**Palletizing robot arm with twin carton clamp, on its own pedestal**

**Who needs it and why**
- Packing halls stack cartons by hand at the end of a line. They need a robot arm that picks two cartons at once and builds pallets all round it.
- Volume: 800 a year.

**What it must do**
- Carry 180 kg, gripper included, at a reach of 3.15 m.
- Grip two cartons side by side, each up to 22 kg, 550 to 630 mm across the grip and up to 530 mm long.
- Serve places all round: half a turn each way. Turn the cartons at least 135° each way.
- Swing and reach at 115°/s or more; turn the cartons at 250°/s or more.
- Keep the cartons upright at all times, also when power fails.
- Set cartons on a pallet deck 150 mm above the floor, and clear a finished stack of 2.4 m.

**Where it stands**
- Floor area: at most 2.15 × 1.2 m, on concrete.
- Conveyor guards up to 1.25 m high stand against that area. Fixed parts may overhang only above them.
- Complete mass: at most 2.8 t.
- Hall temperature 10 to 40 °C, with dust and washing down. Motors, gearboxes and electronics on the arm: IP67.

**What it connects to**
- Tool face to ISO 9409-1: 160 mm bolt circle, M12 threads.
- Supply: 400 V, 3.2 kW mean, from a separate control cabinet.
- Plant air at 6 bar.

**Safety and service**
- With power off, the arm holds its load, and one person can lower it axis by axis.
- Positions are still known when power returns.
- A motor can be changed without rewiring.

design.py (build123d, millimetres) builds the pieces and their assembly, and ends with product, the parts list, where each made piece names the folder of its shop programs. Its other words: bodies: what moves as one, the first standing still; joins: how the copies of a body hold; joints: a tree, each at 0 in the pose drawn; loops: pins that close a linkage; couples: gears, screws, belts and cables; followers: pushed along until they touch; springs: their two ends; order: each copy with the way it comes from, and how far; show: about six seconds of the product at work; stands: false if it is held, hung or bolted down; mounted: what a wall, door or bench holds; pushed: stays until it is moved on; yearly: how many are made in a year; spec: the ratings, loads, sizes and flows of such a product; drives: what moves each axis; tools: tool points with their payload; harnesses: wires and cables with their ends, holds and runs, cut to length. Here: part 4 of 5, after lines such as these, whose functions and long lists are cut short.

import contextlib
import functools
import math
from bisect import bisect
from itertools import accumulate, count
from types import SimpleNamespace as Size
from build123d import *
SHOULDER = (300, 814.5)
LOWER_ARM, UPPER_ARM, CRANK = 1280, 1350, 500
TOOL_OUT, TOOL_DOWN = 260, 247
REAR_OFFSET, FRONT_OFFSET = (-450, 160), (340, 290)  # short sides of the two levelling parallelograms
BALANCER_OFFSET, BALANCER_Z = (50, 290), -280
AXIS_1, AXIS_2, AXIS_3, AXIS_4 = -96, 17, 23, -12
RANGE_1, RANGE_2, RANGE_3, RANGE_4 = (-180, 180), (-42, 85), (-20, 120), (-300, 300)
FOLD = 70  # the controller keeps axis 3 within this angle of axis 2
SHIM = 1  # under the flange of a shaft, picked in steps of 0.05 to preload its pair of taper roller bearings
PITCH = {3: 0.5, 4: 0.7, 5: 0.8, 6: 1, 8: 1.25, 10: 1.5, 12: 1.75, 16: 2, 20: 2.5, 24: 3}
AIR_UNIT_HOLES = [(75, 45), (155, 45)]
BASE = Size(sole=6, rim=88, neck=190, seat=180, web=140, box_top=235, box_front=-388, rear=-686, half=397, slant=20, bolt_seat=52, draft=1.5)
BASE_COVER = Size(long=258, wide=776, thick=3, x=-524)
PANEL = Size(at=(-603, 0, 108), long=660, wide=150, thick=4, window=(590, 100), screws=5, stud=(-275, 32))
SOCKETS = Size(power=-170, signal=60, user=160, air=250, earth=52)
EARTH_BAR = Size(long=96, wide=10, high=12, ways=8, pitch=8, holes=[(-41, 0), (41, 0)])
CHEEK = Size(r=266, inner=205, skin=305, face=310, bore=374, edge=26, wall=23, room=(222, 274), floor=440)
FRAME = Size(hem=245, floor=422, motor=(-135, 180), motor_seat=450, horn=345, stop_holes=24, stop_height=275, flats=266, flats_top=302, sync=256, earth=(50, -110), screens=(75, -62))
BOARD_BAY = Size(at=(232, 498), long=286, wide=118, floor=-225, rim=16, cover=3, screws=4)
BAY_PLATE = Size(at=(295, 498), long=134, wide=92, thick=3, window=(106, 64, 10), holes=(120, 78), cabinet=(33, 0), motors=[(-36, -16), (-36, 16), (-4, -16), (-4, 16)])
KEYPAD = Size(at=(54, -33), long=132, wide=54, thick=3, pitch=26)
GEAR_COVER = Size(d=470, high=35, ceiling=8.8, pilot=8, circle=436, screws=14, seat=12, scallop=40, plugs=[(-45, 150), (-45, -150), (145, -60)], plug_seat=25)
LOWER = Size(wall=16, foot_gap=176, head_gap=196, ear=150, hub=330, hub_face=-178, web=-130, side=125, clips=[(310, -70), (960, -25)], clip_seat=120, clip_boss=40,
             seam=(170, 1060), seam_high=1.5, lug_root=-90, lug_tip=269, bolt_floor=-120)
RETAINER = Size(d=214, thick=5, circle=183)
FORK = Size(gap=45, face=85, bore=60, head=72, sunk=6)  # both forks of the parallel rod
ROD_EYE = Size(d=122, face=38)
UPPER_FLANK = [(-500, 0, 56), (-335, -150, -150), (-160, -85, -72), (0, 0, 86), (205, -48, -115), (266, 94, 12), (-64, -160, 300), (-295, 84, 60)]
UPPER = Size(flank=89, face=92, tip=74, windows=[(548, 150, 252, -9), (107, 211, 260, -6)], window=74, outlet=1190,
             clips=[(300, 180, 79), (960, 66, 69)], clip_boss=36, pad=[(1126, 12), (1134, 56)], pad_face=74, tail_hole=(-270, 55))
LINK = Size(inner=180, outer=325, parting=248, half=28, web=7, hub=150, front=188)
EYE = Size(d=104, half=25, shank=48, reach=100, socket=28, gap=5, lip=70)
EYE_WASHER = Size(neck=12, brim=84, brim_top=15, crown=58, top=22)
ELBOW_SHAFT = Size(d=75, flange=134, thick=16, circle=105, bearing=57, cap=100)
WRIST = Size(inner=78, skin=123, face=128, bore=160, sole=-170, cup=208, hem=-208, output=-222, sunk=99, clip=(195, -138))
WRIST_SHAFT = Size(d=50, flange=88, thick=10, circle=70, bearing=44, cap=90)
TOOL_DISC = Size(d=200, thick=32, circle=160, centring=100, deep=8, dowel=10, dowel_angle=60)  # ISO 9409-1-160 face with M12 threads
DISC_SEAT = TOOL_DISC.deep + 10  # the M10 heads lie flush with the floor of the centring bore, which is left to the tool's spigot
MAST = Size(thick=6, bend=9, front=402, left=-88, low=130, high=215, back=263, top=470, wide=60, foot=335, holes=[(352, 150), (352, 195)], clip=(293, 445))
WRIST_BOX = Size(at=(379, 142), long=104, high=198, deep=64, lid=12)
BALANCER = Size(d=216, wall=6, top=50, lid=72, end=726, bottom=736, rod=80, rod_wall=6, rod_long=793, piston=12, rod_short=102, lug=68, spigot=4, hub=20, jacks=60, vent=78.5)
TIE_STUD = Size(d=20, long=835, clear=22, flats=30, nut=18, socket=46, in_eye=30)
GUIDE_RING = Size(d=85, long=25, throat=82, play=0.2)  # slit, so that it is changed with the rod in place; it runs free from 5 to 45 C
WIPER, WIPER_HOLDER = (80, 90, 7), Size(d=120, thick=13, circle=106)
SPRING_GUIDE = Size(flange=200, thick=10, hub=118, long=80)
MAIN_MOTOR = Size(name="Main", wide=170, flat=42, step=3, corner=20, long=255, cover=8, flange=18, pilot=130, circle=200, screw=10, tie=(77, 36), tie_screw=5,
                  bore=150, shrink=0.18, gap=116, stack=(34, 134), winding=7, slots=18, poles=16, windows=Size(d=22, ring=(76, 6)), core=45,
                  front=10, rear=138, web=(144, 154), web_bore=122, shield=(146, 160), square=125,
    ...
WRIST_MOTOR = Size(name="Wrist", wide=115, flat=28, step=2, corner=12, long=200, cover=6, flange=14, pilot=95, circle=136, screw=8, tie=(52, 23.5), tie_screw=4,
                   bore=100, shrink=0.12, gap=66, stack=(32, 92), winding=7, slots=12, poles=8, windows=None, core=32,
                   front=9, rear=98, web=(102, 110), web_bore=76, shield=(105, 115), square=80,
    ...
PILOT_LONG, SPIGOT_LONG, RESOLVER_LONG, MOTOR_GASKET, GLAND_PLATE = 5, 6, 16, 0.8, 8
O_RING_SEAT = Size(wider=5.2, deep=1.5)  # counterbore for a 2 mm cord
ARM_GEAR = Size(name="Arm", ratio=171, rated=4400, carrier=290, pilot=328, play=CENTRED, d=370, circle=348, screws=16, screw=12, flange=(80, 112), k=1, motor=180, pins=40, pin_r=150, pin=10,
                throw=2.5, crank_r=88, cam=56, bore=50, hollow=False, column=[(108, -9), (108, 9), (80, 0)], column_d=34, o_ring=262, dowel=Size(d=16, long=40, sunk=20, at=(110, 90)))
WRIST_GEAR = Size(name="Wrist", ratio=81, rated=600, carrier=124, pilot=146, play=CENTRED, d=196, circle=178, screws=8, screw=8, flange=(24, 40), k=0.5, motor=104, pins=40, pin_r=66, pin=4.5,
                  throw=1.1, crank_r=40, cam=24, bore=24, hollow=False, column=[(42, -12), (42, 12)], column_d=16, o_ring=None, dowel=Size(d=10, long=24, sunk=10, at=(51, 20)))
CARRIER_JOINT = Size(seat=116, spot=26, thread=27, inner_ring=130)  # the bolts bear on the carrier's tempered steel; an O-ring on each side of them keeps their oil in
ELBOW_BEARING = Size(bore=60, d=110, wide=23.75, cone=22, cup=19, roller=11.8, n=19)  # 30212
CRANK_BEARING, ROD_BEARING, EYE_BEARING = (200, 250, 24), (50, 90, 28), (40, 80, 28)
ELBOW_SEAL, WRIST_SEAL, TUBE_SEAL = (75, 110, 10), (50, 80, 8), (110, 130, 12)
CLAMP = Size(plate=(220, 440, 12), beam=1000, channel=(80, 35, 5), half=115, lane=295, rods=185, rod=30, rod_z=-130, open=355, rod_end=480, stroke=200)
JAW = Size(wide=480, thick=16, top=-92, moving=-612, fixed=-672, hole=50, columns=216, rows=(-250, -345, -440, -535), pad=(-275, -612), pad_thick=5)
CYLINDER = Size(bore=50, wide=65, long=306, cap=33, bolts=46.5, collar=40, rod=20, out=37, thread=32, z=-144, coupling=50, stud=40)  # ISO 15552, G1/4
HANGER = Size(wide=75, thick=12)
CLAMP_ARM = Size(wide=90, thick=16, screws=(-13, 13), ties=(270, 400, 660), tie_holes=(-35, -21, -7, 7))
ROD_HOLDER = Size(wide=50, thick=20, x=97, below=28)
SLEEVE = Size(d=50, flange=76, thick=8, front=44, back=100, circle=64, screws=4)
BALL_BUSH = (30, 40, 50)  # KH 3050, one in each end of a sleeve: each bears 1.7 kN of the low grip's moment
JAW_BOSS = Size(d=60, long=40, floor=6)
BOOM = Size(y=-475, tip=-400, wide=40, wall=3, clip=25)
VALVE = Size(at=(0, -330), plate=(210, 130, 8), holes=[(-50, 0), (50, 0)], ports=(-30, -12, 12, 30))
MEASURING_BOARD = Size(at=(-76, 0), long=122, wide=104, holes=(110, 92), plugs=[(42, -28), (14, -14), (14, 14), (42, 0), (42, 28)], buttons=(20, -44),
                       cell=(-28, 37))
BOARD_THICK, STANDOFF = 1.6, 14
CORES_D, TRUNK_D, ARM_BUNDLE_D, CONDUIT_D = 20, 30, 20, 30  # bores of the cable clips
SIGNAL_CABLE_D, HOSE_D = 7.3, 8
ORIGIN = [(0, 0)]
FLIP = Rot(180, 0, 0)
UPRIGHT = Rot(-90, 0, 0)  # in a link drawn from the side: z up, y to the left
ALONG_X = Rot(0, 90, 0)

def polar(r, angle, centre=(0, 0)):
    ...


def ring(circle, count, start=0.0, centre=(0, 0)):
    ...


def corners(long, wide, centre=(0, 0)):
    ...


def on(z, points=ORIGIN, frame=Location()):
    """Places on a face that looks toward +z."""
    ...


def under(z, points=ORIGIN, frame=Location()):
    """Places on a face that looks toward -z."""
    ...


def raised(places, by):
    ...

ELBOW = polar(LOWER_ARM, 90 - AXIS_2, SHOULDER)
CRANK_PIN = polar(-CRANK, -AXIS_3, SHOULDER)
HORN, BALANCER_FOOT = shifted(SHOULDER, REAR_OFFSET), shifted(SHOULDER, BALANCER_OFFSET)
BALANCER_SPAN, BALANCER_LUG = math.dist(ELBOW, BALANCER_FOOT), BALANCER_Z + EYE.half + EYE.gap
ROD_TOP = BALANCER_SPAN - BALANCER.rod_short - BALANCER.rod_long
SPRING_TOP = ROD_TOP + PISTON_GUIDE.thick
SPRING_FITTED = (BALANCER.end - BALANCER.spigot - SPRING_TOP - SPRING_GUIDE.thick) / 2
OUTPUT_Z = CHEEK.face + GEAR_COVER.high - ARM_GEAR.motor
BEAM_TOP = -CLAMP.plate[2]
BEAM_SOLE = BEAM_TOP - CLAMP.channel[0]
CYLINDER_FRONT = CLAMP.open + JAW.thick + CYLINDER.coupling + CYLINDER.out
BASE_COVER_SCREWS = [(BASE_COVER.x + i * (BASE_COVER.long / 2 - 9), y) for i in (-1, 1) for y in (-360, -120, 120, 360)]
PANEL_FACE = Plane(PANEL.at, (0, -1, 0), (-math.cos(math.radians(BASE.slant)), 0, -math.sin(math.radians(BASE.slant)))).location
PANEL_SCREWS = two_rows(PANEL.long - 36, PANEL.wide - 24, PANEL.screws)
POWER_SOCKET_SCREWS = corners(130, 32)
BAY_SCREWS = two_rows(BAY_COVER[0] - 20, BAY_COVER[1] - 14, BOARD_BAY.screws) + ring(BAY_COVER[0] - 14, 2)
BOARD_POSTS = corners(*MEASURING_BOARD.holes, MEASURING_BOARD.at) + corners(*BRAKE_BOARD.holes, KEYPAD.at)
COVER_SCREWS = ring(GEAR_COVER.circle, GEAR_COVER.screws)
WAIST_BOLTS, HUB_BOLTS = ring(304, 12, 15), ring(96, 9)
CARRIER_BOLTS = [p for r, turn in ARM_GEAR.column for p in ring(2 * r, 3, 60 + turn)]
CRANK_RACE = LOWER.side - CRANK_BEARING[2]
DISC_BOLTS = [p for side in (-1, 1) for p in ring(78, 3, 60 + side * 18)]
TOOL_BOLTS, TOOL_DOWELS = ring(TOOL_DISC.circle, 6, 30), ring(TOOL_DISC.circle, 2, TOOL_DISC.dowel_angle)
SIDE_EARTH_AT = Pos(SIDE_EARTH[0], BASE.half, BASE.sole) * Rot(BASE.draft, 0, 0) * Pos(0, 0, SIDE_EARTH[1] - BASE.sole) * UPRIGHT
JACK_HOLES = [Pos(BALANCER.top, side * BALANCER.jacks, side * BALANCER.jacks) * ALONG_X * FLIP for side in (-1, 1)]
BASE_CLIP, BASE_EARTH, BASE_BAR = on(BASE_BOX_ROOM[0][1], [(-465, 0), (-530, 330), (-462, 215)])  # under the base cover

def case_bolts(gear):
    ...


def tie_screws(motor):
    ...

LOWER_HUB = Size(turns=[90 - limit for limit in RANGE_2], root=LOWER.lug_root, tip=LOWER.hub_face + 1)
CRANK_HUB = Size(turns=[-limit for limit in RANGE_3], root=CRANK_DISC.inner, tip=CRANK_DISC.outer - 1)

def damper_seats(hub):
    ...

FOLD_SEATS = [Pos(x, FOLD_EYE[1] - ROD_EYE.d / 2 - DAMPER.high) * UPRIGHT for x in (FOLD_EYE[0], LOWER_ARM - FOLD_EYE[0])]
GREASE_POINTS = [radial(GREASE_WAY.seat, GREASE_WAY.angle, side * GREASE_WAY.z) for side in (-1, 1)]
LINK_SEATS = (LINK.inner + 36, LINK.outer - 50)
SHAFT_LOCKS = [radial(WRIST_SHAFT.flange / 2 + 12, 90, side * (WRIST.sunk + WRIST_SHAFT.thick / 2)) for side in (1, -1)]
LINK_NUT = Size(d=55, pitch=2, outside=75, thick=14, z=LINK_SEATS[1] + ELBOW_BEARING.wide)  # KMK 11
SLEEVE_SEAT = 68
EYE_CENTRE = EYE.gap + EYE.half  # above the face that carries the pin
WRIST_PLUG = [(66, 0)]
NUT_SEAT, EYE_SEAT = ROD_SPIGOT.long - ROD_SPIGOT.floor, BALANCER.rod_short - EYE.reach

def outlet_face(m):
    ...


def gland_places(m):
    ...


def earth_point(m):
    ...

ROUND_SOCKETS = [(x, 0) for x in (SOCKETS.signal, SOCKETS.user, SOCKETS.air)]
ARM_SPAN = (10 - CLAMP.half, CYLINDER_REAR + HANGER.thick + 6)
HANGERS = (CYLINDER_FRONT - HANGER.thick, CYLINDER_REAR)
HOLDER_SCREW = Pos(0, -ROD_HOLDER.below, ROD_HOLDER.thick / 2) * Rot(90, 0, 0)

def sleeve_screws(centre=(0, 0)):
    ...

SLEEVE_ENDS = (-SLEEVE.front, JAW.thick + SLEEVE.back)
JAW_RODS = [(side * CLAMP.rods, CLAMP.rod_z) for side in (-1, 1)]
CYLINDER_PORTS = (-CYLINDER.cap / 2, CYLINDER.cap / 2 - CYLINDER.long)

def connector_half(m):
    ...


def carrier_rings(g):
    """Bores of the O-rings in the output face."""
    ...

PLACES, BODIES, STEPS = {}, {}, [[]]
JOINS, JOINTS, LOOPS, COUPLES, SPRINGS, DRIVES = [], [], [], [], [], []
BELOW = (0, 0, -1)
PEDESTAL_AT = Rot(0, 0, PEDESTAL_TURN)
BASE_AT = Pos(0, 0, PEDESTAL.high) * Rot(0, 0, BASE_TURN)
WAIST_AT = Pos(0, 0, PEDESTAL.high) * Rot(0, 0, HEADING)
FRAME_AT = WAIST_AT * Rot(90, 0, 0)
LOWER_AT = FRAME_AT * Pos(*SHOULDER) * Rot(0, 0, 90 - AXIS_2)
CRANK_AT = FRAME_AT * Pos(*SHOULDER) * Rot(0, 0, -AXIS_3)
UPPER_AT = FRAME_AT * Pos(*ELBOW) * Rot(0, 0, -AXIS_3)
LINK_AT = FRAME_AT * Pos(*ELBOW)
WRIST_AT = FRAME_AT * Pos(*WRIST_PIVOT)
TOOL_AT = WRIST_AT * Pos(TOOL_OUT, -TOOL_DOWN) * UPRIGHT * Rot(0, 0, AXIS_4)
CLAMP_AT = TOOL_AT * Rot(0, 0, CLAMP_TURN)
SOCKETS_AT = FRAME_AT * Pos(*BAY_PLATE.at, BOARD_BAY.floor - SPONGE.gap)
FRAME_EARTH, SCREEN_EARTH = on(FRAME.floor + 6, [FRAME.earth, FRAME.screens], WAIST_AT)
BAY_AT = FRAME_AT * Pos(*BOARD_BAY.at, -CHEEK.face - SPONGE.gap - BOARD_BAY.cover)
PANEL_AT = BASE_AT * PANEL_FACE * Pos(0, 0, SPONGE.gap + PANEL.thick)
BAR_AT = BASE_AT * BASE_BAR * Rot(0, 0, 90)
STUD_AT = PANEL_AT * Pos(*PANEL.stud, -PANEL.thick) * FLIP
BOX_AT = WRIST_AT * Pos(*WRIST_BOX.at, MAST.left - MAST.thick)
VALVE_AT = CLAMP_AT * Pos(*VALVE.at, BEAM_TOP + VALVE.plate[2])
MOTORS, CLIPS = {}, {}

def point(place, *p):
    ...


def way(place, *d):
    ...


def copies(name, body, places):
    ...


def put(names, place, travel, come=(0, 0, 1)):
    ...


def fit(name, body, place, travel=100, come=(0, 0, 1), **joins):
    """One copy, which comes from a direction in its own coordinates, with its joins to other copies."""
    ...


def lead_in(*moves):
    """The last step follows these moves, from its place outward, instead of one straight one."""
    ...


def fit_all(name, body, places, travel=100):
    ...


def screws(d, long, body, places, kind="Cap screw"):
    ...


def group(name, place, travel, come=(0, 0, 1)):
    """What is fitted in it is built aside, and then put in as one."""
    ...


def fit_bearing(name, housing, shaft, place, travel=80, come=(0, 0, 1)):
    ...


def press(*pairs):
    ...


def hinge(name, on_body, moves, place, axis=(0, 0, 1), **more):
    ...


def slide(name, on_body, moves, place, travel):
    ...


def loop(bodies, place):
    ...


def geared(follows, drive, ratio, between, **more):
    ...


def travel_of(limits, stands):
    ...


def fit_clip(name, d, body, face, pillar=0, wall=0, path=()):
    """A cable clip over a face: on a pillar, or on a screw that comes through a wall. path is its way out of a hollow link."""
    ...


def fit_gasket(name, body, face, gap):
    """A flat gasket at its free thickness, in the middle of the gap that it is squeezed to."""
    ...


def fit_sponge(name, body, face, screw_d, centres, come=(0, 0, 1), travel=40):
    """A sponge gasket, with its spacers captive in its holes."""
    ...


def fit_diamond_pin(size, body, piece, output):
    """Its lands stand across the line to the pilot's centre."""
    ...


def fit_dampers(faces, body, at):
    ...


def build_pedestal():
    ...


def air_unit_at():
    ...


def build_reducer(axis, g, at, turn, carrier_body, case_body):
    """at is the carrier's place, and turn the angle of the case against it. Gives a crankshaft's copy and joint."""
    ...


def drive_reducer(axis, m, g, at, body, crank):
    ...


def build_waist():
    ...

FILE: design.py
def pin_rod(fork, body, at, inner_ring):
    place = at * Pos(-CRANK, 0)
    shaft = fit("Rod shaft", body, place, 140, BELOW, press=[fork, inner_ring])
    fit("Rod sleeve", body, place, 80)
    screws(12, 40, body, on(SLEEVE_SEAT, frame=place))
    return shaft


def build_shoulder():
    g, rod_at = ARM_GEAR, FRAME_AT * Pos(*CRANK_PIN) * Rot(0, 0, 90 - AXIS_2)
    # The two ranges limit each other by FOLD, so that axis 3 has its far end only with the lower arm leaning forward
    # They are the bare robot's; in this cell the controller also keeps the clamp off the pedestal and the robot
    hinge("axis 2", "Frame", "Lower arm", LOWER_AT, BELOW, range=travel_of(RANGE_2, AXIS_2))
    hinge("axis 3", "Frame", "Crank", CRANK_AT, BELOW, range=travel_of(RANGE_3, AXIS_3), after={"axis 2": RANGE_3[1] - FOLD - AXIS_2})
    hinge("crank pin", "Crank", "Parallel rod", rod_at, BELOW)
    with group("lower arm", FRAME_AT, 600, (0, 1, 0)):
        arm = fit("Lower arm", "Lower arm", LOWER_AT)
        with group("crank", CRANK_AT, 220):
            crank = fit("Crank", "Crank", CRANK_AT)
            press((fit_bearing("Crank bearing", "Lower arm", "Crank", CRANK_AT * Pos(0, 0, CRANK_RACE), 40, BELOW)[1], crank))
            fit("Bearing retainer", "Crank", CRANK_AT * Pos(0, 0, CRANK_RACE) * FLIP, 20)
            screws(6, 16, "Crank", under(CRANK_RACE - RETAINER.thick, ring(RETAINER.circle, 6, 30), CRANK_AT))
        fit_dampers(damper_seats(LOWER_HUB) + FOLD_SEATS, "Lower arm", LOWER_AT)
        fit_dampers(damper_seats(CRANK_HUB), "Crank", CRANK_AT)
        with group("parallel rod", rod_at, 200, (1, 0, 0)):
            rod = fit("Parallel rod", "Parallel rod", rod_at)
            eyes = [fit_bearing("Rod bearing", "Parallel rod", body, rod_at * Pos(x, 0, -ROD_BEARING[2] / 2)) for x, body in ((0, "Crank"), (LOWER_ARM, "Upper arm"))]
            press(*((outer, rod) for outer, _ in eyes))
            for place in (rod_at * Pos(x, 0) * side * Pos(0, 0, ROD_EYE.face) for x in (0, LOWER_ARM) for side in (Location(), FLIP)):
                fit("Thrust washer", "Parallel rod", place, 30, press=rod)
        pin_rod(crank, "Crank", CRANK_AT, eyes[0][1])
    for axis, body, link, link_at, turn, side in ((2, "Lower arm", arm, LOWER_AT, 90 - AXIS_2, FLIP), (3, "Crank", crank, CRANK_AT, AXIS_3, Location())):
        cheek, output = FRAME_AT * Pos(*SHOULDER) * side, link_at * side * Pos(0, 0, OUTPUT_Z)
        fit(f"O-ring {g.pilot}x2", "Frame", cheek * Pos(0, 0, OUTPUT_Z + g.flange[0] - 0.8))
        fit_diamond_pin(g.dowel, body, link, output)
        with group(f"axis {axis} gearbox", output, 300):
            crankshaft_1 = build_reducer(axis, g, output, turn, body, "Frame")
            for bore in carrier_rings(g):
                fit(f"O-ring {bore}x3", body, output * Pos(0, 0, 1.15), 20, BELOW)
        screws(12, 55, "Frame", on(OUTPUT_Z + g.flange[1], case_bolts(g), cheek))
        screws(16, 140, body, on(CARRIER_JOINT.seat, CARRIER_BOLTS, output))  # class 12.9 at 128 kN: the nine hold 17 kNm by friction
        if axis == 2:
            screws(16, 60, body, on(LOWER.web, HUB_BOLTS, LOWER_AT))
        cover = cheek * Pos(0, 0, CHEEK.face)
        fit(f"O-ring {CHEEK.bore}x3", "Frame", cover * Pos(0, 0, -1.2))
        fit("Gear cover", "Frame", cover)
        screws(12, 30, "Frame", on(GEAR_COVER.seat, COVER_SCREWS, cover))
        lowest, *plugs = sorted(on(GEAR_COVER.plug_seat, GEAR_COVER.plugs, cover), key=lambda place: place.position.Z)
        fit("Drain coupling", "Frame", lowest, 30)
        fit_all("Oil plug M20", "Frame", plugs, 30)
        drive_reducer(axis, MAIN_MOTOR, g, cover * Pos(0, 0, GEAR_COVER.high) * Rot(0, 0, 90 if axis == 2 else -90), "Frame", crankshaft_1)


def fit_pivot(name, piece, body, shaft_body, at, cup_back, seal, face):
    """A taper roller bearing and its seal in each end of a bore."""
    for side in (at, at * FLIP):
        cup, _ = fit_bearing(name, body, shaft_body, side * Pos(0, 0, cup_back))
        fit("Shaft seal {}x{}x{}".format(*seal), body, side * Pos(0, 0, face) * FLIP, 30, BELOW, press=piece)
        press((cup, piece))


def fit_shaft(name, shim_name, body, at, face):
    """The shaft slides in its cone, so that it is drawn by hand for another shim while cone and seal stay in the arm."""
    fit(shim_name, body, at * Pos(0, 0, face), 40)
    fit(name, body, at, 110)


def build_upper_arm():
    hinge("elbow", "Lower arm", "Upper arm", UPPER_AT, BELOW)
    loop(["Parallel rod", "Upper arm"], UPPER_AT * Pos(-CRANK, 0))
    with group("upper arm", LOWER_AT, 400, (1, 0, 0)):
        arm = fit("Upper arm", "Upper arm", UPPER_AT)
        for place in GREASE_POINTS:
            fit("Grease nipple", "Upper arm", UPPER_AT * place, 20)
        fit_pivot("Elbow bearing", arm, "Upper arm", "Lower arm", UPPER_AT, ELBOW_SHAFT.bearing, ELBOW_SEAL, UPPER.face)
        fit_pivot("Wrist bearing", arm, "Upper arm", "Wrist", UPPER_AT * Pos(UPPER_ARM, 0), WRIST_SHAFT.bearing, WRIST_SEAL, UPPER.tip)
    for name, side in (("Right elbow shaft", Location()), ("Left elbow shaft", FLIP)):
        ear = LOWER_AT * Pos(LOWER_ARM, 0) * side
        fit_shaft(name, "Elbow shim", "Lower arm", ear, LOWER.ear)
        screws(10, 25, "Lower arm", on(LOWER.ear + SHIM + ELBOW_SHAFT.thick - 10, ring(ELBOW_SHAFT.circle, 6), ear))
        fit(f"Sealing cap {ELBOW_SHAFT.cap}", "Upper arm", UPPER_AT * side * Pos(0, 0, FORK.gap + 1) * FLIP, press=arm)  # from the fork, once the preload is set
        lead_in(way(UPPER_AT * side, 0, 0, -30), way(UPPER_AT, *UPPER_FLANK[4][:2], 0))
    pin_rod(arm, "Upper arm", UPPER_AT, "Rod bearing inner ring-2")


def build_wrist():
    g, gear_at = WRIST_GEAR, WRIST_AT * Pos(TOOL_OUT, WRIST.output) * UPRIGHT
    hinge("wrist pivot", "Upper arm", "Wrist", WRIST_AT, BELOW)
    hinge("axis 4", "Wrist", "Tool", TOOL_AT, range=travel_of(RANGE_4, AXIS_4))
    with group("wrist", UPPER_AT, 250, (1, 0, 0)):
        housing = fit("Wrist housing", "Wrist", WRIST_AT)
        fit("Wrist gear housing", "Wrist", gear_at, 100, BELOW)
        fit(f"O-ring {g.pilot}x2", "Wrist", gear_at * Pos(0, 0, g.flange[1] + O_RING_SEAT.deep / 2), 60, BELOW)
        crank = build_reducer(4, g, gear_at * Rot(0, 0, AXIS_4), -AXIS_4, "Tool", "Wrist")
        screws(8, 45, "Wrist", under(g.flange[0], case_bolts(g), gear_at))
        with group("tool disc", TOOL_AT, 40, BELOW):
            disc = fit("Tool disc", "Tool", TOOL_AT)
            fit_diamond_pin(g.dowel, "Tool", disc, gear_at * Rot(0, 0, AXIS_4))
            for kind, place in zip(("Dowel pin", "Diamond pin"), under(g.dowel.long + BEAM_TOP, TOOL_DOWELS, CLAMP_AT)):  # these two locate the clamp
                fit(f"{kind} {TOOL_DISC.dowel}x{g.dowel.long}", "Tool", place * Rot(0, 0, -TOOL_DISC.dowel_angle), 30, press=disc)
        screws(10, 20, "Tool", under(DISC_SEAT, DISC_BOLTS, TOOL_AT))  # class 12.9 at 46 kN: the six hold 1.6 kNm by friction
        fit_all("Oil plug M10", "Wrist", on(g.motor, WRIST_PLUG, gear_at), 20)
        fit("Oil plug M10", "Tool", gear_at * FLIP, 40)
        drive_reducer(4, WRIST_MOTOR, g, gear_at * Pos(0, 0, g.motor) * Rot(0, 0, 90), "Wrist", crank)
    for k, side in enumerate((WRIST_AT, WRIST_AT * FLIP)):
        fit_shaft("Wrist shaft", "Wrist shim", "Wrist", side, WRIST.sunk)
        screws(8, 25, "Wrist", on(WRIST.sunk + SHIM + WRIST_SHAFT.thick, ring(WRIST_SHAFT.circle, 4, 45), side))
        screws(8, 12, "Wrist", [WRIST_AT * SHAFT_LOCKS[k]], "Set screw")
        fit(f"Sealing cap {WRIST_SHAFT.cap}", "Wrist", side * Pos(0, 0, WRIST.face), 20, press=housing)


def eye_bearing(eye, body, pin_body, place):
    outer, _ = fit_bearing("Eye bearing", body, pin_body, place * Pos(0, 0, -EYE_BEARING[2] / 2))
    press((outer, eye))
    return Size(pin_body=pin_body, place=place)


def close_eyes(*eyes):
    for e in eyes:
        face = e.place * Pos(0, 0, EYE_BEARING[2] / 2)
        fit("Eye washer", e.pin_body, face, 20)
        fit("Short eye screw" if e.pin_body == "Lower arm" else "Eye screw", e.pin_body, face * Pos(0, 0, EYE_WASHER.top), 130)


def levelling_rod(body, ends):
    """Two eyes welded to a tube; ends are the eyes' places with the bodies of their pins."""
    tube = fit(body.replace("rod", "tube"), body, ends[0][0] * Pos(EYE.reach - EYE.socket, 0) * ALONG_X)
    return [eye_bearing(fit("Rod eye", body, place, 40, (-1, 0, 0), weld=tube), body, pin_body, place) for place, pin_body in ends]


def build_linkage():
    hinge("elbow link", "Lower arm", "Elbow link", LINK_AT, BELOW)
    upper = LINK_AT * Pos(*FRONT_OFFSET, WRIST.face + EYE_CENTRE) * Rot(0, 0, -AXIS_3)
    lower = FRAME_AT * Pos(*HORN, FRAME.horn + EYE_CENTRE) * Rot(0, 0, 90 - AXIS_2)
    far = lambda at, long: at * Pos(long, 0) * Rot(0, 0, 180)
    fit("Eye pin", "Wrist", WRIST_AT * Pos(*FRONT_OFFSET, WRIST.face), 30)
    with group("upper levelling rod", FRAME_AT, 60):
        eyes = levelling_rod("Upper levelling rod", [(upper * FLIP, "Elbow link"), (far(upper, UPPER_ARM), "Wrist")])
    with group("elbow link", FRAME_AT, 200):
        link = fit("Elbow link", "Elbow link", LINK_AT)
        for cup_at in (LINK_AT * Pos(0, 0, LINK_SEATS[0]) * FLIP, LINK_AT * Pos(0, 0, LINK_SEATS[1])):
            cup, cone = fit_bearing("Elbow bearing", "Elbow link", "Lower arm", cup_at)
            press((cup, link), (cone, "Right elbow shaft-1"))
        fit("Shaft seal {}x{}x{}".format(*ELBOW_SEAL), "Elbow link", LINK_AT * Pos(0, 0, LINK.inner), 30, BELOW, press=link)
        for pin_at in under(LINK.front, [FRONT_OFFSET], LINK_AT) + on(FRAME.horn, [REAR_OFFSET], LINK_AT):
            fit("Eye pin", "Elbow link", pin_at, 30)
    fit("Lock nut", "Lower arm", LINK_AT * Pos(0, 0, LINK_NUT.z), 40)
    fit(f"Sealing cap {ELBOW_BEARING.d}", "Elbow link", LINK_AT * Pos(0, 0, LINK.outer), 20, press=link)
    fit("Eye pin", "Frame", FRAME_AT * Pos(*HORN, FRAME.horn), 30)
    with group("lower levelling rod", FRAME_AT, 60):
        eyes += levelling_rod("Lower levelling rod", [(lower, "Frame"), (far(lower, LOWER_ARM), "Elbow link")])
    close_eyes(*eyes)
    hinge("upper rod", "Elbow link", "Upper levelling rod", upper, BELOW)
    hinge("lower rod", "Frame", "Lower levelling rod", lower, BELOW)
    loop(["Lower levelling rod", "Elbow link"], far(lower, LOWER_ARM))
    loop(["Upper levelling rod", "Wrist"], far(upper, UPPER_ARM))


def build_balancer():
    b, angle = BALANCER, math.degrees(math.atan2(BALANCER_FOOT[1] - ELBOW[1], BALANCER_FOOT[0] - ELBOW[0]))
    head_at = FRAME_AT * Pos(*ELBOW, BALANCER_Z) * Rot(0, 0, angle) * FLIP
    foot_at, at = head_at * Pos(BALANCER_SPAN, 0) * Rot(0, 0, 180), head_at * ALONG_X
    down = lambda z: at * Pos(0, 0, z)
    guide_z = SPRING_TOP + SPRING_FITTED + SPRING_GUIDE.thick / 2
    fit("Eye pin", "Frame", foot_at * Pos(0, 0, -EYE_CENTRE), 30)
    with group("balancer", head_at, 60):
        rod = fit("Pull rod", "Pull rod", down(ROD_TOP))
        with group("tie stud", at, 850):
            fit("Rod plug", "Pull rod", down(ROD_TOP + b.rod_long))
            fit("Tie stud", "Pull rod", down(ROD_TOP + b.rod_long + EYE_SEAT + TIE_STUD.in_eye - TIE_STUD.long), 70, BELOW)
        piston = fit("Piston", "Pull rod", down(ROD_TOP), 50, BELOW)
        fit("Tie nut", "Pull rod", down(ROD_TOP + NUT_SEAT) * FLIP, 30)
        fit("Piston guide", "Pull rod", down(ROD_TOP), 900, press=piston)
        for z, upper, lower in ((SPRING_TOP, "Pull rod", "Spring guide"), (guide_z + SPRING_GUIDE.thick / 2, "Spring guide", "Balancer")):
            for name in ("Inner spring", "Outer spring"):
                SPRINGS.append({"copy": fit(name, upper, down(z), 900), "from": [upper, point(down(z))], "to": [lower, point(down(z + SPRING_FITTED))]})
            if lower == "Spring guide":
                fit("Spring guide", "Spring guide", down(guide_z), 600)
        end = fit("Balancer end", "Balancer", down(b.end), 300)
        # A press holds the springs down while the tube is welded to the end; the order leaves the press out
        with group("balancer shell", at, 700, BELOW):
            tube = fit("Balancer tube", "Balancer", down(b.lid), weld=end)
            head = fit("Balancer head", "Balancer", head_at, 40, (-1, 0, 0), weld=tube)
            screws(10, 12, "Balancer", [head_at * place for place in JACK_HOLES], "Button screw")
        fit("Guide ring", "Balancer", down(b.bottom - GUIDE_RING.long), 200)
        holder = fit("Wiper holder", "Balancer", down(b.bottom), 200)
        screws(5, 20, "Balancer", on(b.bottom + WIPER_HOLDER.thick, ring(WIPER_HOLDER.circle, 4, 45), at))
        fit("Wiper", "Balancer", down(b.bottom + WIPER_HOLDER.thick - WIPER[2]), 200, press=holder)
        eyes = [eye_bearing(head, "Balancer", "Lower arm", head_at), eye_bearing(fit("Balancer eye", "Pull rod", foot_at, 60, (-1, 0, 0)), "Pull rod", "Frame", foot_at)]
    close_eyes(*eyes)
    spans = [math.dist(polar(LOWER_ARM, 90 - lean), BALANCER_OFFSET) - BALANCER_SPAN for lean in range(RANGE_2[0], RANGE_2[1] + 1)]
    stroke = [math.floor(min(spans)), math.ceil(max(spans))]
    hinge("balancer", "Lower arm", "Balancer", head_at)
    slide("pull rod", "Balancer", "Pull rod", at, stroke)
    slide("spring guide", "Pull rod", "Spring guide", at, [-s / 2 for s in stroke[::-1]])
    geared("spring guide", "pull rod", -0.5, ["Spring guide-1", rod])  # no gearing: it floats halfway between two equal spring packs
    loop(["Pull rod", "Frame"], foot_at)


def fit_arm_clips():
    """They are closed on the harness on the bench and drawn into the arms with it; a screw from outside then fixes each."""
    for name, (x, y) in zip(("knee", "foot"), LOWER.clips[::-1]):
        path = [way(LOWER_AT, 0, 0, -10), way(LOWER_AT, -x, 0, 0), way(FRAME_AT, 400, 0, 0)]
        fit_clip(name, ARM_BUNDLE_D, "Lower arm", LOWER_AT * Pos(x, y, LOWER.clip_boss) * FLIP, wall=LOWER.clip_seat - LOWER.clip_boss, path=path)
    for name, (*p, z) in zip(("crown", "neck"), UPPER.clips):
        path = [way(UPPER_AT, 0, 0, -10), way(UPPER_AT, UPPER.windows[0][0] - p[0], UPPER.windows[0][1] - p[1], 0), way(UPPER_AT, 0, 0, -150)]
        fit_clip(name, ARM_BUNDLE_D, "Upper arm", UPPER_AT * Pos(*p, UPPER.clip_boss) * FLIP, wall=z - UPPER.clip_boss, path=path)

def build_electrics():
    fit_clip("wrist", ARM_BUNDLE_D, "Wrist", WRIST_AT * Pos(*WRIST.clip, -WRIST.skin) * FLIP, 10)
    with group("cable mast", WRIST_AT, 160, (1, 0, 0)):
        fit("Cable mast", "Wrist", WRIST_AT)
        fit("Wrist box", "Wrist", BOX_AT, 20, BELOW)
        screws(8, 16, "Wrist", on(MAST.left, MAST.holes, WRIST_AT))
        fit_clip("mast", CONDUIT_D, "Wrist", WRIST_AT * Pos(*MAST.clip, MAST.left - MAST.thick) * FLIP * Rot(0, 0, 90), wall=MAST.thick)
    screws(8, 20, "Wrist", on(WRIST.face + MAST.thick, MAST.holes, WRIST_AT))
    fit("Earth screw", "Base", BASE_AT * BASE_EARTH, 230)
    fit("Bonding screw", "Base", BASE_AT * SIDE_EARTH_AT, 20)
    fit("Earth bar", "Base", BAR_AT, 230)
    screws(5, 20, "Base", on(EARTH_BAR.high, EARTH_BAR.holes, BAR_AT))
    fit_clip("base", CORES_D, "Base", BASE_AT * BASE_CLIP, 10)
    fit_sponge("Connector gasket", "Base", BASE_AT * PANEL_FACE, 6, PANEL_SCREWS)
    with group("connector plate", PANEL_AT, 90):
        panel = fit("Connector plate", "Base", PANEL_AT * Pos(0, 0, -PANEL.thick))
        fit("Earth stud", "Base", STUD_AT, 20, weld=panel)  # stud-welded, and masked when the plate is coated
        fit("Power socket", "Base", PANEL_AT * Pos(SOCKETS.power, 0), 30)
        screws(4, 8, "Base", on(4, POWER_SOCKET_SCREWS, PANEL_AT * Pos(SOCKETS.power, 0)))
        fit_all("Signal socket", "Base", on(0, ROUND_SOCKETS[:2], PANEL_AT), 30)
        fit_all("Air bulkhead", "Base", on(0, ROUND_SOCKETS[2:], PANEL_AT), 30)
        fit_all("Panel nut", "Base", under(-PANEL.thick, ROUND_SOCKETS, PANEL_AT), 30)
    screws(6, 20, "Base", on(0, PANEL_SCREWS, PANEL_AT))
    fit_all("Earth screw", "Frame", [FRAME_EARTH, SCREEN_EARTH], 20)
    fit_sponge("Socket gasket", "Frame", SOCKETS_AT, 5, corners(*BAY_PLATE.holes), BELOW, 100)
    with group("socket plate", SOCKETS_AT, 120, BELOW):
        fit("Socket plate", "Frame", SOCKETS_AT * Pos(0, 0, -BAY_PLATE.thick))
        for socket, panel_nut, centres in (("Signal socket", "Panel nut", [BAY_PLATE.cabinet]), ("Motor socket", "Small panel nut", BAY_PLATE.motors)):
            fit_all(socket, "Frame", on(0, centres, SOCKETS_AT), 30)
            fit_all(panel_nut, "Frame", under(-BAY_PLATE.thick, centres, SOCKETS_AT), 30)
    screws(5, 16, "Frame", under(-BAY_PLATE.thick, corners(*BAY_PLATE.holes), SOCKETS_AT))
    fit_sponge("Board gasket", "Frame", BAY_AT * Pos(0, 0, BOARD_BAY.cover), 5, BAY_SCREWS, BELOW)
    fit_arm_clips()
    with group("boards", BAY_AT, 80, BELOW):
        cover = fit("Board cover", "Frame", BAY_AT)
        for place in on(0, BOARD_POSTS, BAY_AT):
            fit("Standoff", "Frame", place, 20, BELOW, press=cover)  # clinched: the sheet flows into the groove under its head
        fit("Measuring board", "Frame", BAY_AT * Pos(*MEASURING_BOARD.at, STANDOFF), 20)
        fit("Brake board", "Frame", BAY_AT * Pos(*KEYPAD.at, STANDOFF + BOARD_THICK) * FLIP, 30, BELOW)
        screws(3, 8, "Frame", on(STANDOFF + BOARD_THICK, BOARD_POSTS, BAY_AT))
        fit("Button membrane", "Frame", BAY_AT * Pos(*KEYPAD.at) * FLIP, 20, glue=cover)
    screws(5, 16, "Frame", under(0, BAY_SCREWS, BAY_AT), "Button screw")
    fit("Base cover", "Base", BASE_AT * Pos(BASE_COVER.x, 0, BASE.box_top), 40)
    screws(6, 16, "Base", on(BASE.box_top + BASE_COVER.thick, BASE_COVER_SCREWS, BASE_AT), "Button screw")
    for axis, motor in MOTORS.items():
        m, outlet = motor.size, motor.at * outlet_face(motor.size)
        fit_gasket(f"{m.name} gland gasket", motor.body, outlet, MOTOR_GASKET)
        with group(f"gland plate {axis}", outlet, 30):
            fit(f"{m.name} gland plate", motor.body, outlet * Pos(0, 0, MOTOR_GASKET))
            motor.glands = [fit(f"Cable gland {d}", motor.body, motor.at * place, 30) for d, place in zip((m.cable, SIGNAL_CABLE_D), gland_places(m))]
        screws(m.outlet.screw, 16, motor.body, on(MOTOR_GASKET + GLAND_PLATE, corners(*m.outlet.holes), outlet))
        motor.plate_screw = STEPS[-1][-1]["put"][0]
        fit_gasket(f"{m.name} motor gasket", motor.body, motor.at * Pos(0, 0, m.long - m.cover), MOTOR_GASKET)
        fit(f"{m.name} motor cover", motor.body, motor.at * Pos(0, 0, m.long - m.cover + MOTOR_GASKET), 20)
        screws(m.tie_screw, 4 * m.tie_screw, motor.body, on(m.long + MOTOR_GASKET, tie_screws(m), motor.at), "Countersunk screw")


def cylinder_at(y):
    return CLAMP_AT * Plane((CYLINDER_FRONT, y, CYLINDER.z), (0, 0, -1), (-1, 0, 0)).location


def build_clamp():
    c, at = CLAMP, CLAMP_AT
    across = lambda x, y, z=0: at * Plane((x, y, z), (0, 1, 0), (1, 0, 0)).location
    with group("clamp", at, 60, BELOW):
        top = fit("Clamp plate", "Tool", at * Pos(0, 0, BEAM_TOP))
        channel = Plane((c.half - c.channel[1], -c.beam / 2, (BEAM_TOP + BEAM_SOLE) / 2), (0, 0, 1), (0, 1, 0)).location
        beams = [fit("Clamp channel", "Tool", at * Rot(0, 0, turn) * channel, 40, (-1, 0, 0), weld=top) for turn in (0, 180)]
        for side in (-1, 1):
            fit("Beam end", "Tool", at * Pos(0, side * c.beam / 2, (BEAM_TOP + BEAM_SOLE) / 2) * Rot(-90 * side, 0, 0), 20, weld=beams)
            fit("Cylinder arm", "Tool", at * Pos(sum(ARM_SPAN) / 2, side * c.lane, BEAM_SOLE - CLAMP_ARM.thick), 20, BELOW, weld=beams)
            for y, _ in JAW_RODS:
                for beam, x in zip(beams, (ROD_HOLDER.x, -ROD_HOLDER.x)):
                    fit("Rod holder", "Tool", across(x - ROD_HOLDER.thick / 2, side * c.lane + y, c.rod_z), 20, (0, -1, 0), weld=beam)
        fit("Valve plate", "Tool", at * Pos(*VALVE.at, BEAM_TOP), 20, weld=beams)
        fit("Boom", "Tool", at * Pos(BOOM.tip, BOOM.y, BEAM_TOP + BOOM.wide / 2) * ALONG_X, 20, (-1, 0, 0), weld=beams)
        boom_side = at * Plane((BOOM.tip + BOOM.clip, BOOM.y - BOOM.wide / 2, BEAM_TOP + BOOM.wide / 2), (0, 0, 1), (0, -1, 0)).location
        fit_clip("boom", CONDUIT_D, "Tool", boom_side, wall=BOOM.wall)
        fit("Valve terminal", "Tool", VALVE_AT, 20)
        screws(5, 16, "Tool", on(8, VALVE.holes, VALVE_AT))
        for number, y in enumerate((-c.lane, c.lane), 1):
            body, jaw_at, ram = f"Jaw {number}", across(c.open, y), cylinder_at(y)
            with group(f"cylinder {number}", at, 100, BELOW):
                unit = copies("Air cylinder", "Tool", [ram]) + copies("Piston rod", body, [ram])
                put(unit, ram, 20)
                for x, side in zip(HANGERS, (under(0, corners(CYLINDER.bolts, CYLINDER.bolts)), on(HANGER.thick, corners(CYLINDER.bolts, CYLINDER.bolts)))):
                    hanger = across(x, y, CYLINDER.z)
                    fit("Cylinder hanger", "Tool", hanger, 90, way(side[0]))
                    screws(8, 25, "Tool", [hanger * place for place in side])
                fit("Rod coupling", body, ram * Pos(0, 0, CYLINDER.out), 40)
            screws(6, 25, "Tool", on(BEAM_SOLE, [(x + HANGER.thick / 2, y + v) for x in HANGERS for v in CLAMP_ARM.screws], at))
            with group(f"jaw {number}", jaw_at, 100, BELOW):
                moving = fit("Moving jaw", body, jaw_at)
                fit("Moving jaw pad", body, jaw_at * Pos(0, sum(JAW.pad) / 2, -JAW.pad_thick), 20, BELOW, glue=moving)
                for place in on(0, JAW_RODS, jaw_at):
                    housing = fit("Guide sleeve", body, place, 70)
                    for z, come in ((SLEEVE_ENDS[0], BELOW), (SLEEVE_ENDS[1] - BALL_BUSH[2], (0, 0, 1))):
                        fit("Ball bush", body, place * Pos(0, 0, z), 60, come, press=housing)
                screws(6, 20, body, on(JAW.thick + SLEEVE.thick, [p for rod in JAW_RODS for p in sleeve_screws(rod)], jaw_at))
            fit("Coupling nut", body, jaw_at * Pos(0, CYLINDER.z) * FLIP, 20)
            fit_all("Guide rod", "Tool", on(0, JAW_RODS, across(JAW_BOSS.floor - c.open, y)), 900)
            put(copies("Jaw boss", "Tool", on(0, JAW_RODS, across(-c.open, y))), jaw_at, 50, BELOW)
            stops = on(0, JAW_RODS, across(c.rod_end, y))
            fit_all("Stop washer", "Tool", stops, 10)
            screws(12, 25, "Tool", raised(stops, 3))
            fixed = fit("Fixed jaw", "Tool", across(-c.open - JAW.thick, y), 20, BELOW)
            screws(12, 40, "Tool", under(0, JAW_RODS, across(-c.open - JAW.thick, y)))
            fit("Jaw pad", "Tool", across(-c.open, y, sum(JAW.pad) / 2), 20, glue=fixed)
            slide(f"jaw {number}", "Tool", body, ram, [0, c.stroke])
            force = round(0.6 * math.pi * CYLINDER.bore**2 / 4)
            DRIVES.append({"joint": f"jaw {number}", "by": unit, "rated": force, "peak": force, "speed": 400})
        screws(8, 12, "Tool", [holder * HOLDER_SCREW * Pos(0, 0, 12 + c.rod / 2 - ROD_HOLDER.below) for holder in PLACES["Rod holder"]], "Set screw")
    screws(12, 30, "Tool", under(BEAM_TOP, TOOL_BOLTS, at))


for build in (build_pedestal, build_waist, build_shoulder, build_upper_arm, build_wrist, build_linkage, build_balancer, build_electrics, build_clamp):
    build()


# ---------------------------------------------------------------- Wiring
# The cabinet, which is left out, holds the mains fuses, the servo drives, the fused 24 V supply and the two-channel stop circuit.
# Its 24 V 7 Ah battery feeds +24V, and so the brake buttons, when the mains fail; it doesn't feed RELEASE.
# At half charge the battery switches off, until someone presses a marked button on the cabinet.
# Opening either channel lets the drives brake the axes, and then drops RELEASE and the motor phases (stop category 1).
#   400 V phases, 19 A (axis 4: 6.2 A): drives - power socket - loose cores through axis 1 - a screened cable to each motor's Mega-Fit plug; axes 1 to 3 have two cores a phase
#   PE: the two leading contacts of the power socket, which also earth its shell - stud of the connector plate, and earth bar - base, frame and each motor housing
#   Screens: gathered where the jackets end, above axis 1 - their own earth screw on the frame
#   +24V, 1.5 A (4 A while all four buttons are held): signal socket - socket plate - measuring board J1, which makes 5 V and 3.3 V; J6 feeds the brake buttons
#   RELEASE, 24 V 3.6 A: brake contactor - signal socket - socket plate - J1 - a diode for each brake - J2 to J5
#   Resolvers, brakes and thermistors: J2 to J5 - socket plate - a ten-core cable to each motor's Micro-Fit plug; angles return on DATA_A/B
#   Tool, 24 V 0.3 A and air at 6 bar: user socket and bulkhead - wrist box - conduit - valve terminal (four coils, two pressure switches) - cylinders
# The robot's harness is finished on the bench with its gland plates and arm clips, and unplugs at every end; at the base, its inserts clip into the sockets

BRAKE_AMPS = 0.9
CABINET_NETS = ["+24V", "RELEASE", "DATA_A", "PTC0", "GND", "GND", "DATA_B", "PTC4"]
BUTTON_NETS = ["+24V", "GND", "BRAKE1", "BRAKE2", "BRAKE3", "BRAKE4"]
TOOL_NETS = ["TOOL_24V", "TOOL_0V", "CLOSE1", "OPEN1", "CLOSE2", "OPEN2", "GRIPPED1", "GRIPPED2"]
TOOL_CABLE = ("8x0.25 robot cable", 6.3)
PAIRS, PAIR_CABLE = ("DATA", "PTC"), ("2x0.14 screened PTFE twisted pair robot cable", 2.9)  # spliced to the cabinet cable where its jacket ends
LOOSE_CORE, EARTH_WIRE, JACKETS_END = "PTFE flex 600 V", "4 mm2 green-yellow PTFE flex", 25
COLOURS = ["white", "brown", "green", "yellow", "grey", "pink", "blue", "red", "black", "violet"]
PHASES = [("U", "brown"), ("V", "black"), ("W", "grey"), ("PE", "green-yellow")]
CABINET_AMPS = {"+24V": 1.5, "RELEASE": 4 * BRAKE_AMPS, "GND": 3 * BRAKE_AMPS}


def motor_nets(axis):
    return ["EXC_P", f"SIN{axis}", f"COS{axis}", f"PTC{axis - 1}", f"BRAKE{axis}", "EXC_N", "VREF", "VREF", f"PTC{axis}", "GND"]


def amps(net, nets):
    return CABINET_AMPS.get(net, 0.1) if nets is CABINET_NETS else BRAKE_AMPS if net.startswith(("BRAKE", "GND")) else 0.1


def phase_net(phase, axis):
    return phase if phase == "PE" else f"{phase}{axis}"


def end(copy, by, place, at, out, row, **more):
    return {"on": copy, "by": by, "at": point(place, *at), "out": way(place, *out), "row": way(place, *row), **more}


def clip_holds(*names):
    return {name: {"by": CLIPS[name].copy, "at": point(CLIPS[name].at), "along": way(CLIPS[name].at, 1, 0, 0)} for name in names}


def via(place, *points):
    return [point(place, *p) for p in points]


def cable(kind, d, start, finish, nets, first=1):
    return {"kind": kind, "d": d, "from": start, "to": finish, "cores": [[net, str(k + first), str(k + 1), COLOURS[k], amps(net, nets)] for k, net in enumerate(nets)]}


def hose(start, finish):
    return {"kind": "blue PU hose 8x5", "d": HOSE_D, "from": start, "to": finish}


def motor_leads(axis):
    """Inside a motor, from winding, brake and resolver to its connector block. The phases' joints stand 10 apart, and the thermistor's leads keep to the signal side."""
    motor, nets = MOTORS[axis], motor_nets(axis)
    m, at = motor.size, motor.at
    x, side, top = -m.resolver / 2 - 10, connector_half(m), m.brake_top
    ends = {"winding": end(motor.stator, "lead", at, (-m.leads, 0, m.stack[1] + m.winding), (0, 0, 1), (0, 1, 0), pitch=1),
            "phases": end(motor.connector, "solder", at, (-m.leads, 0, top), BELOW, (0, 1, 0), pitch=10),
            "thermistor": end(motor.stator, "lead", at, (0, -m.leads, m.stack[1] + m.winding), (0, 0, 1), (1, 0, 0), pitch=1),
            "sensor": end(motor.connector, "solder", at, (x, -side, top + 31), (0, -1, 0), (0, 0, 1), after=motor.connector),
            "brake": end(motor.brake, "lead", at, (0, side, top), (0, 0, 1), (0, 1, 0), after=motor.brake),
            "coil": end(motor.connector, "solder", at, (x, side, top + 18), (0, 1, 0), (0, 0, 1), after=motor.connector),
            "earth": end(motor.earth, "ring M4", at, (*earth_point(m), m.web[1]), (0, 1, 0), (0, 0, 1)),
            "bond": end(motor.connector, "solder", at, (-m.resolver / 2 - 4, 0, m.plugs - 4), (1, 0, 0), (0, 1, 0), after=motor.connector),
            "resolver": end(motor.resolver, "lead", at, (0, -m.resolver / 2, top + 9), (0, -1, 0), (0, 0, 1), after=motor.resolver),
            "signals": end(motor.connector, "solder", at, (x, -side, top + 9), (0, -1, 0), (0, 0, 1), after=motor.connector)}
    wires = [[phase_net(phase, axis), f"winding.{k}", f"phases.{k}", f"{m.lead} mm2 {colour} PTFE", m.amps] for k, (phase, colour) in enumerate(PHASES[:3], 1)]
    wires += [["PE", "bond.1", "earth.1", f"{m.lead} mm2 green-yellow PTFE"]]
    wires += [[nets[pin], f"thermistor.{k}", f"sensor.{k}", "AWG26 white PTFE", 0.1] for k, pin in ((1, 3), (2, 8))]
    wires += [[nets[pin], f"brake.{k}", f"coil.{k}", f"AWG24 {colour} PTFE", BRAKE_AMPS] for k, pin, colour in ((1, 4, "red"), (2, 9, "black"))]
    wires += [[nets[pin], f"resolver.{k}", f"signals.{k}", f"AWG28 {COLOURS[pin]} PTFE", 0.1] for k, pin in enumerate((0, 1, 2, 5, 6, 7), 1)]
    return {"name": f"Motor {axis} leads", "after": motor.earth, "ends": ends, "wires": wires,
            "runs": [["winding", m.tails.phases, *via(at, (-m.leads, 0, m.shield[1]), (*polar(m.leads, 180 - 1800 / m.leads), (m.shield[1] + top) / 2)), "phases"],
                     {"via": ["thermistor", m.tails.sensor, *via(at, (0, -m.leads, m.shield[1]), (0, -m.leads, top)), "sensor"], "cover": "white sleeve"},
                     ["brake", m.tails.coil, "coil"], ["resolver", m.tails.coil, "signals"],
                     ["earth", m.tails.earth, *via(at, (*polar(m.leads, 35), top - 10), (0, m.resolver / 2 + 6, top + 16)), "bond"]]}


def earth_contact(side):
    return end("Power socket-1", "screw", PANEL_AT, (SOCKETS.power + side * SOCKETS.earth, 0, -18), BELOW, (1, 0, 0))


def robot_harness():
    ends = {"power": end("Power socket-1", "screw", PANEL_AT, (SOCKETS.power, 0, -18), BELOW, (1, 0, 0), pitch=4),
            "inlet": earth_contact(1),
            "bar": end("Earth bar-1", "screw", BAR_AT, (0, EARTH_BAR.wide / 2, EARTH_BAR.high / 2), (0, 1, 0), (1, 0, 0), pitch=EARTH_BAR.pitch),
            "earth": end("Earth screw-1", "ring M6", BASE_AT * BASE_EARTH, (0, 0, 0), (0, -1, 0), (0, 0, 1)),
            "jackets": {"by": "strip", "body": "Frame", "at": point(CLIPS["trunk"].at, -JACKETS_END, 0, 0), "along": way(WAIST_AT, 1, 0, 0)},
            "screens": end("Earth screw-3", "ring M6", SCREEN_EARTH, (0, 0, 0), (1, 0, 0), (0, 0, 1)),
            "signal": end("Signal socket-1", "solder", PANEL_AT, (SOCKETS.signal, 0, -16), BELOW, (1, 0, 0), pitch=2),
            "user": end("Signal socket-2", "solder", PANEL_AT, (SOCKETS.user, 0, -16), BELOW, (1, 0, 0), pitch=2),
            "air": end("Air bulkhead-1", "fitting", PANEL_AT, (SOCKETS.air, 0, -16), BELOW, (1, 0, 0)),
            "box": end("Wrist box-1", "M12 8", BOX_AT, (-25, -WRIST_BOX.high / 2, -WRIST_BOX.deep / 2), (0, -1, 0), (1, 0, 0)),
            "box air": end("Wrist box-1", "fitting", BOX_AT, (10, -WRIST_BOX.high / 2, -WRIST_BOX.deep / 2), (0, -1, 0), (1, 0, 0)),
            "frame": end("Earth screw-2", "ring M6", FRAME_EARTH, (0, 0, 0), (1, 0, 0), (0, 0, 1)),
            "bay": end("Signal socket-3", "M23 12", SOCKETS_AT, (*BAY_PLATE.cabinet, 24), (0, 0, 1), (1, 0, 0)),
            **{f"bay {axis}": end(f"Motor socket-{axis}", "M12 12", SOCKETS_AT, (*p, 14), (0, 0, 1), (1, 0, 0), keyed="each is marked with its axis") for axis, p in enumerate(BAY_PLATE.motors, 1)}}
    holds = clip_holds("base", "trunk", "left", "right", "wrist") | {name: {**hold, "after": hold["by"]} for name, hold in clip_holds("foot", "knee", "crown", "neck").items()}
    cables = [cable("8x0.5 screened robot cable", 8.1, "jackets", "bay", CABINET_NETS), cable(*TOOL_CABLE, "jackets", "box", TOOL_NETS, len(CABINET_NETS) + 1), hose("air", "box air")]
    wires = [[net, f"{socket}.{pin}", f"jackets.{core}", f"{mm2} mm2 {colour} {LOOSE_CORE}", load] for socket, mm2, whole in zip(("signal", "user"), (0.5, 0.25), cables)
             for net, core, pin, colour, load in whole["cores"] if not net.startswith(PAIRS)]
    cables += [{"kind": PAIR_CABLE[0], "d": PAIR_CABLE[1], "from": "jackets", "to": "signal", "cores": [core for core in cables[0]["cores"] if core[0].startswith(pair)]} for pair in PAIRS]
    stripped, contacts, terminals = count(len(CABINET_NETS + TOOL_NETS) + 1), count(1), count(1)
    runs = [*({"via": [name, long, "base"], "cover": "grey braid"} for name, long in (("power", 245), ("signal", 175), ("user", 235), ("bar", 275))),
            ["air", 315, "base"], ["inlet", 185, "bar"], ["bar", 150, "earth"],
            # Through axis 1 the cores lie loose in one sleeve, without jackets, and are clipped with that axis at zero. Were the 310 in the tube to take
            # all the twist, it would be 580 degrees a metre; the cores bear 1100 and more, and the two screened pairs 690
            {"via": ["base", 1115, *via(BASE_AT, (-340, 0, 48), (-130, 0, 30), (0, 0, 130)), *via(WAIST_AT, (0, 0, 300), (0, 0, 420), (40, 0, 520)), "jackets"], "cover": "grey sleeve"},
            ["jackets", JACKETS_END, "trunk"], ["jackets", 175, *via(WAIST_AT, (125, -50, 490)), "screens"],
            ["trunk", 285, *via(WAIST_AT, (200, -50, 500), (130, -110, 440)), "frame"],
            ["trunk", 295, *via(WAIST_AT, (260, 5, 525), (325, 60, 500)), "bay"],
            ["trunk", 490, *via(WAIST_AT, (225, 55, 545), (150, 125, 545), (30, 135, 490)), "left"],
            ["trunk", 470, *via(WAIST_AT, (225, -70, 525), (130, -140, 490), (20, -160, 460)), "right"],
            ["left", 420, *via(WAIST_AT, (10, 150, 462), (90, 100, 462), (200, 95, 475)), "bay 1"],
            ["left", 425, *via(WAIST_AT, (10, 150, 462), (90, 100, 475), (200, 95, 500)), "bay 2"],
            ["right", 605, *via(WAIST_AT, (30, -150, 448), (230, -70, 450), (291, 70, 478)), "bay 3"],
            ["foot", 750, *via(WAIST_AT, (310, 10, 830), (295, 25, 680), (291, 60, 540)), "bay 4"],
            {"via": ["trunk", 710, *via(WAIST_AT, (255, -10, 595), (300, -14, 800)), "foot"], "cover": "grey braid"},
            {"via": ["foot", 675, "knee"], "cover": "braid"},
            {"via": ["knee", 745, *via(UPPER_AT, (5, 0, 5), (70, 140, 8), (170, 180, 10)), "crown"], "cover": "braid"},
            {"via": ["crown", 695, *via(UPPER_AT, (548, 145, 10)), "neck"], "cover": "braid"},
            # The loop under the wrist's pivot is long enough for the whole range of axis 3
            {"via": ["neck", 800, *via(UPPER_AT, (1110, 25, 5), (1190, -55, 0)), *via(WRIST_AT, (-50, -120, -70), (80, -150, -150)), "wrist"], "cover": "braid"},
            ["wrist", 260, *via(WRIST_AT, (320, -105, -140)), "box"],
            ["wrist", 325, *via(WRIST_AT, (350, -90, -150)), "box air"]]
    loops = {1: ["left", 425, *via(WAIST_AT, (-25, 335, 490), (-75, 385, 575), (-120, 345, 660))], 2: ["left", 635, *via(WAIST_AT, (60, 400, 470), (230, 550, 560))],
             3: ["right", 635, *via(WAIST_AT, (60, -400, 470), (230, -550, 560))], 4: ["wrist", 355, *via(WRIST_AT, (275, -100, -175), (TOOL_OUT, 15, -170))]}
    for axis, motor in MOTORS.items():
        m = motor.size
        for kind, plug, side, gland, place, tail in zip(("power", "signal"), (f"Mega-Fit 2x{2 * m.per_phase}", "Micro-Fit 2x5"), (1, -1), motor.glands, gland_places(m), m.tails.plugs):
            name = f"{kind} {axis}"
            ends[name] = end(motor.connector, plug, motor.at, (-m.resolver / 2 - 4, side * m.plug_y, m.plugs), (1, 0, 0), (0, 1, 0), after=motor.plate_screw,
                             fitted_in_place=True)  # the housing goes on behind the gland plate, on the bench
            holds[f"{name} gland"] = {"by": gland, "at": point(motor.at * place, 0, 0, 5), "along": way(motor.at * place)}
            runs += [{"via": [*loops[axis], f"{name} gland"], "cover": "white sleeve"}, [f"{name} gland", tail, name]]
        cores = [[phase_net(phase, axis), str(next(stripped)), str(k), colour, m.amps / m.per_phase * (phase != "PE")]
                 for k, (phase, colour) in enumerate(PHASES[:3] * m.per_phase + PHASES[3:], 1)]
        wires += [[net, f"bar.{next(terminals)}" if net == "PE" else f"power.{next(contacts)}", f"jackets.{core}", f"{m.lead} mm2 {colour} {LOOSE_CORE}", load] for net, core, _, colour, load in cores]
        cables += [{"kind": f"{m.wire} robot cable", "d": m.cable, "from": "jackets", "to": f"power {axis}", "cores": cores},
                   cable("10x0.25 screened robot cable", SIGNAL_CABLE_D, f"bay {axis}", f"signal {axis}", motor_nets(axis))]
    wires += [["PE", f"bar.{next(terminals)}", f"{to}.1", EARTH_WIRE] for to in ("frame", "inlet", "earth")] + [["SCREEN", f"jackets.{next(stripped)}", "screens.1", "4 mm2 black PTFE flex"]]
    return {"name": "Robot", "after": "@board gasket", "ends": ends, "holds": holds, "runs": runs, "cables": cables, "wires": wires}


def plate_bond():
    ends = {"inlet": earth_contact(-1), "stud": end("Earth stud-1", "ring M6", STUD_AT, (0, 0, 0), (1, 0, 0), (0, 0, 1))}
    return {"name": "Plate bond", "after": "Power socket-1", "ends": ends, "runs": [["inlet", 110, "stud"]], "wires": [["PE", "inlet.1", "stud.1", EARTH_WIRE]]}


def bay_leads():
    """From the sockets to the measuring board, long enough to be plugged with the cover held off."""
    sockets = [("Signal socket-3", (*BAY_PLATE.cabinet, -16), "AWG20", CABINET_NETS, 185)]
    sockets += [(f"Motor socket-{axis}", (*p, -10), "AWG24", motor_nets(axis), 145) for axis, p in enumerate(BAY_PLATE.motors, 1)]
    for k, (copy, at, size, nets, long) in enumerate(sockets, 1):
        ends = {"socket": end(copy, "solder", SOCKETS_AT, at, BELOW, (0, 1, 0), pitch=1.5), "plug": {"board": "Measuring board-1", "ref": f"J{k}", "keyed": "each is marked with its header"}}
        yield {"name": f"Bay leads {k}", "after": "@board gasket", "ends": ends, "runs": [["socket", long, "plug"]],
               "wires": [[net, f"socket.{pin}", f"plug.{pin}", f"{size} {COLOURS[pin - 1]}", amps(net, nets)] for pin, net in enumerate(nets, 1)]}


def button_harness():
    return {"name": "Brake buttons", "after": "Brake board-1", "ends": {"J6": {"board": "Measuring board-1", "ref": "J6"}, "J1": {"board": "Brake board-1", "ref": "J1"}},
            "runs": [["J6", 150, "J1"]], "wires": [[net, f"J6.{k + 1}", f"J1.{k + 1}", f"AWG20 {COLOURS[k]}", BRAKE_AMPS] for k, net in enumerate(BUTTON_NETS)]}


def tool_harness():
    top = lambda x, by: end("Wrist box-1", by, BOX_AT, (x, WRIST_BOX.high / 2, -WRIST_BOX.deep / 2), (0, 1, 0), (1, 0, 0))
    ends = {"box": top(-35, "M12 8"), "box air": top(-18, "fitting"),
            "valves": end("Valve terminal-1", "M12 8", VALVE_AT, (-42, 18, 22), (-1, 0, 0), (0, 1, 0)), "supply": end("Valve terminal-1", "fitting", VALVE_AT, (-42, -18, 22), (-1, 0, 0), (0, 1, 0))}
    under_boom = via(CLAMP_AT, (-345, -480, -70), (-290, -400, -10))
    # The conduit follows axis 4 for 150 degrees each way, where the controller stops it with this clamp; RANGE_4 is the bare robot's
    runs = [{"via": ["box", 180, "mast"], "cover": "sleeve"}, {"via": ["box air", 225, "mast"], "cover": "sleeve"},
            {"via": ["mast", 1360, *via(WRIST_AT, (379, 547, -124), (620, 330, -135), (878, -34, -140)), "boom"], "cover": "conduit 22"},
            ["boom", 470, *under_boom, "valves"], ["boom", 495, *under_boom, "supply"]]
    return {"name": "Tool", "ends": ends, "holds": clip_holds("mast", "boom"), "runs": runs, "cables": [cable(*TOOL_CABLE, "box", "valves", TOOL_NETS), hose("box air", "supply")]}


def air_line(name, start, finish, run, **holds):
    return {"name": name, "ends": {"in": start, "out": finish}, "holds": holds, "runs": [["in", *run, "out"]], "cables": [hose("in", "out")]}


def cylinder_hoses():
    ports = [(number, y, z) for number, y in ((1, -CLAMP.lane), (2, CLAMP.lane)) for z in CYLINDER_PORTS]
    for k, ((number, y, z), port) in enumerate(zip(ports, VALVE.ports)):
        start = end("Valve terminal-1", "fitting", VALVE_AT, (42, port, 22), (1, 0, 0), (0, 1, 0))
        finish = end(f"Air cylinder-{number}", "fitting", cylinder_at(y), (0, CYLINDER.wide / 2 + 12, z), (0, 1, 0), (1, 0, 0))
        rear = k % 2
        tie = lambda x: {"tie": f"Cylinder arm-{number}", "at": point(CLAMP_AT, x, y + sum(CLAMP_ARM.tie_holes[2 * rear:2 * rear + 2]) / 2, BEAM_SOLE + HOSE_D / 2), "along": way(CLAMP_AT, 1, 0, 0)}
        run = [(280, 280, 705, 700)[k], *via(CLAMP_AT, (150, (y - 330) / 2, 0)), "root", (131, 391)[rear], "tip", (205, 225)[rear], *via(CLAMP_AT, (CYLINDER_FRONT - z + 20, y - 100, -105))]
        yield air_line(f"Cylinder hose {k + 1}", start, finish, run, root=tie(CLAMP_ARM.ties[0]), tip=tie(CLAMP_ARM.ties[1 + rear]))


def supply_hose():
    (x0, y), (x1, _) = AIR_UNIT_HOLES
    start = end("Air unit-1", "fitting", air_unit_at(), ((x0 + x1) / 2 + 100, y + 38, 30), (1, 0, 0), (0, 1, 0))
    finish = end("Air bulkhead-1", "fitting", PANEL_AT, (SOCKETS.air, 0, 16), (0, 0, 1), (1, 0, 0))
    return air_line("Air supply", start, finish, [1870, *via(PEDESTAL_AT, (330, -440, 1160), (0, -100, 1000), (-560, 250, 1150), (-680, 310, 1400))])


HARNESSES = [*map(motor_leads, MOTORS), robot_harness(), plate_bond(), *bay_leads(), button_harness(), tool_harness(), *cylinder_hoses(), supply_hose()]


# ---------------------------------------------------------------- Pieces

WHITE, BLACK, GREY = "#f1f0ea paint", "#1d1f22 paint", "#8d8f90 paint"
PIECES = {}


def made(material, finish, *names, **more):
    PIECES.update({name: {"folder": name.lower().replace(" ", "_"), "material": material, "finish": finish, **more} for name in names})


def bought(what, material, finish, grams, threads=None):
    """grams gives the mass of each piece of the unit; the threads are in the first one."""
    PIECES.update({name: {"bought": what, "material": material, "finish": finish, "grams": mass} for name, mass in grams.items()})
    if threads:
        PIECES[next(iter(grams))]["threads"] = threads


def thread(d, z0, z1, centres=ORIGIN, male=False, pitch=None):
    return [{"male": male, "d": d, "pitch": pitch or PITCH[d], "from": [*p, z0], "to": [*p, z1]} for p in centres]


made("ductile iron", WHITE, "Base", "Frame", "Lower arm", "Crank", "Parallel rod", "Upper arm")
made("aluminium A356", WHITE, "Elbow link", "Gear cover", "Wrist housing")
made("cast steel", WHITE, "Balancer head")
made("structural steel S355", WHITE, "Rod eye", "Balancer eye", "Lower levelling tube", "Upper levelling tube", "Balancer tube", "Balancer end", "Wiper holder", "Rod plug", "Cable mast")
made("structural steel S355", "chrome", "Pull rod")
made("structural steel S355", "steel", "Piston", "Cable tube")
made("steel DC01", WHITE, "Base cover", "Board cover")
made("mild steel S235", WHITE, "Connector plate", "Socket plate")
made("mild steel S235", "zinc steel", "Bearing retainer")
made("alloy steel 42CrMo4", "blackened steel", "Stop pin")
made("alloy steel 42CrMo4", WHITE, "Right elbow shaft", "Left elbow shaft", "Rod shaft", "Rod sleeve", "Eye washer")
made("alloy steel 42CrMo4", "steel", "Wrist shaft", "Eye pin", "Pinion", "Centre wheel", "Main motor shaft", "Wrist motor shaft")
made("steel C45", "blackened steel", "Tool disc", "Locating sleeve")
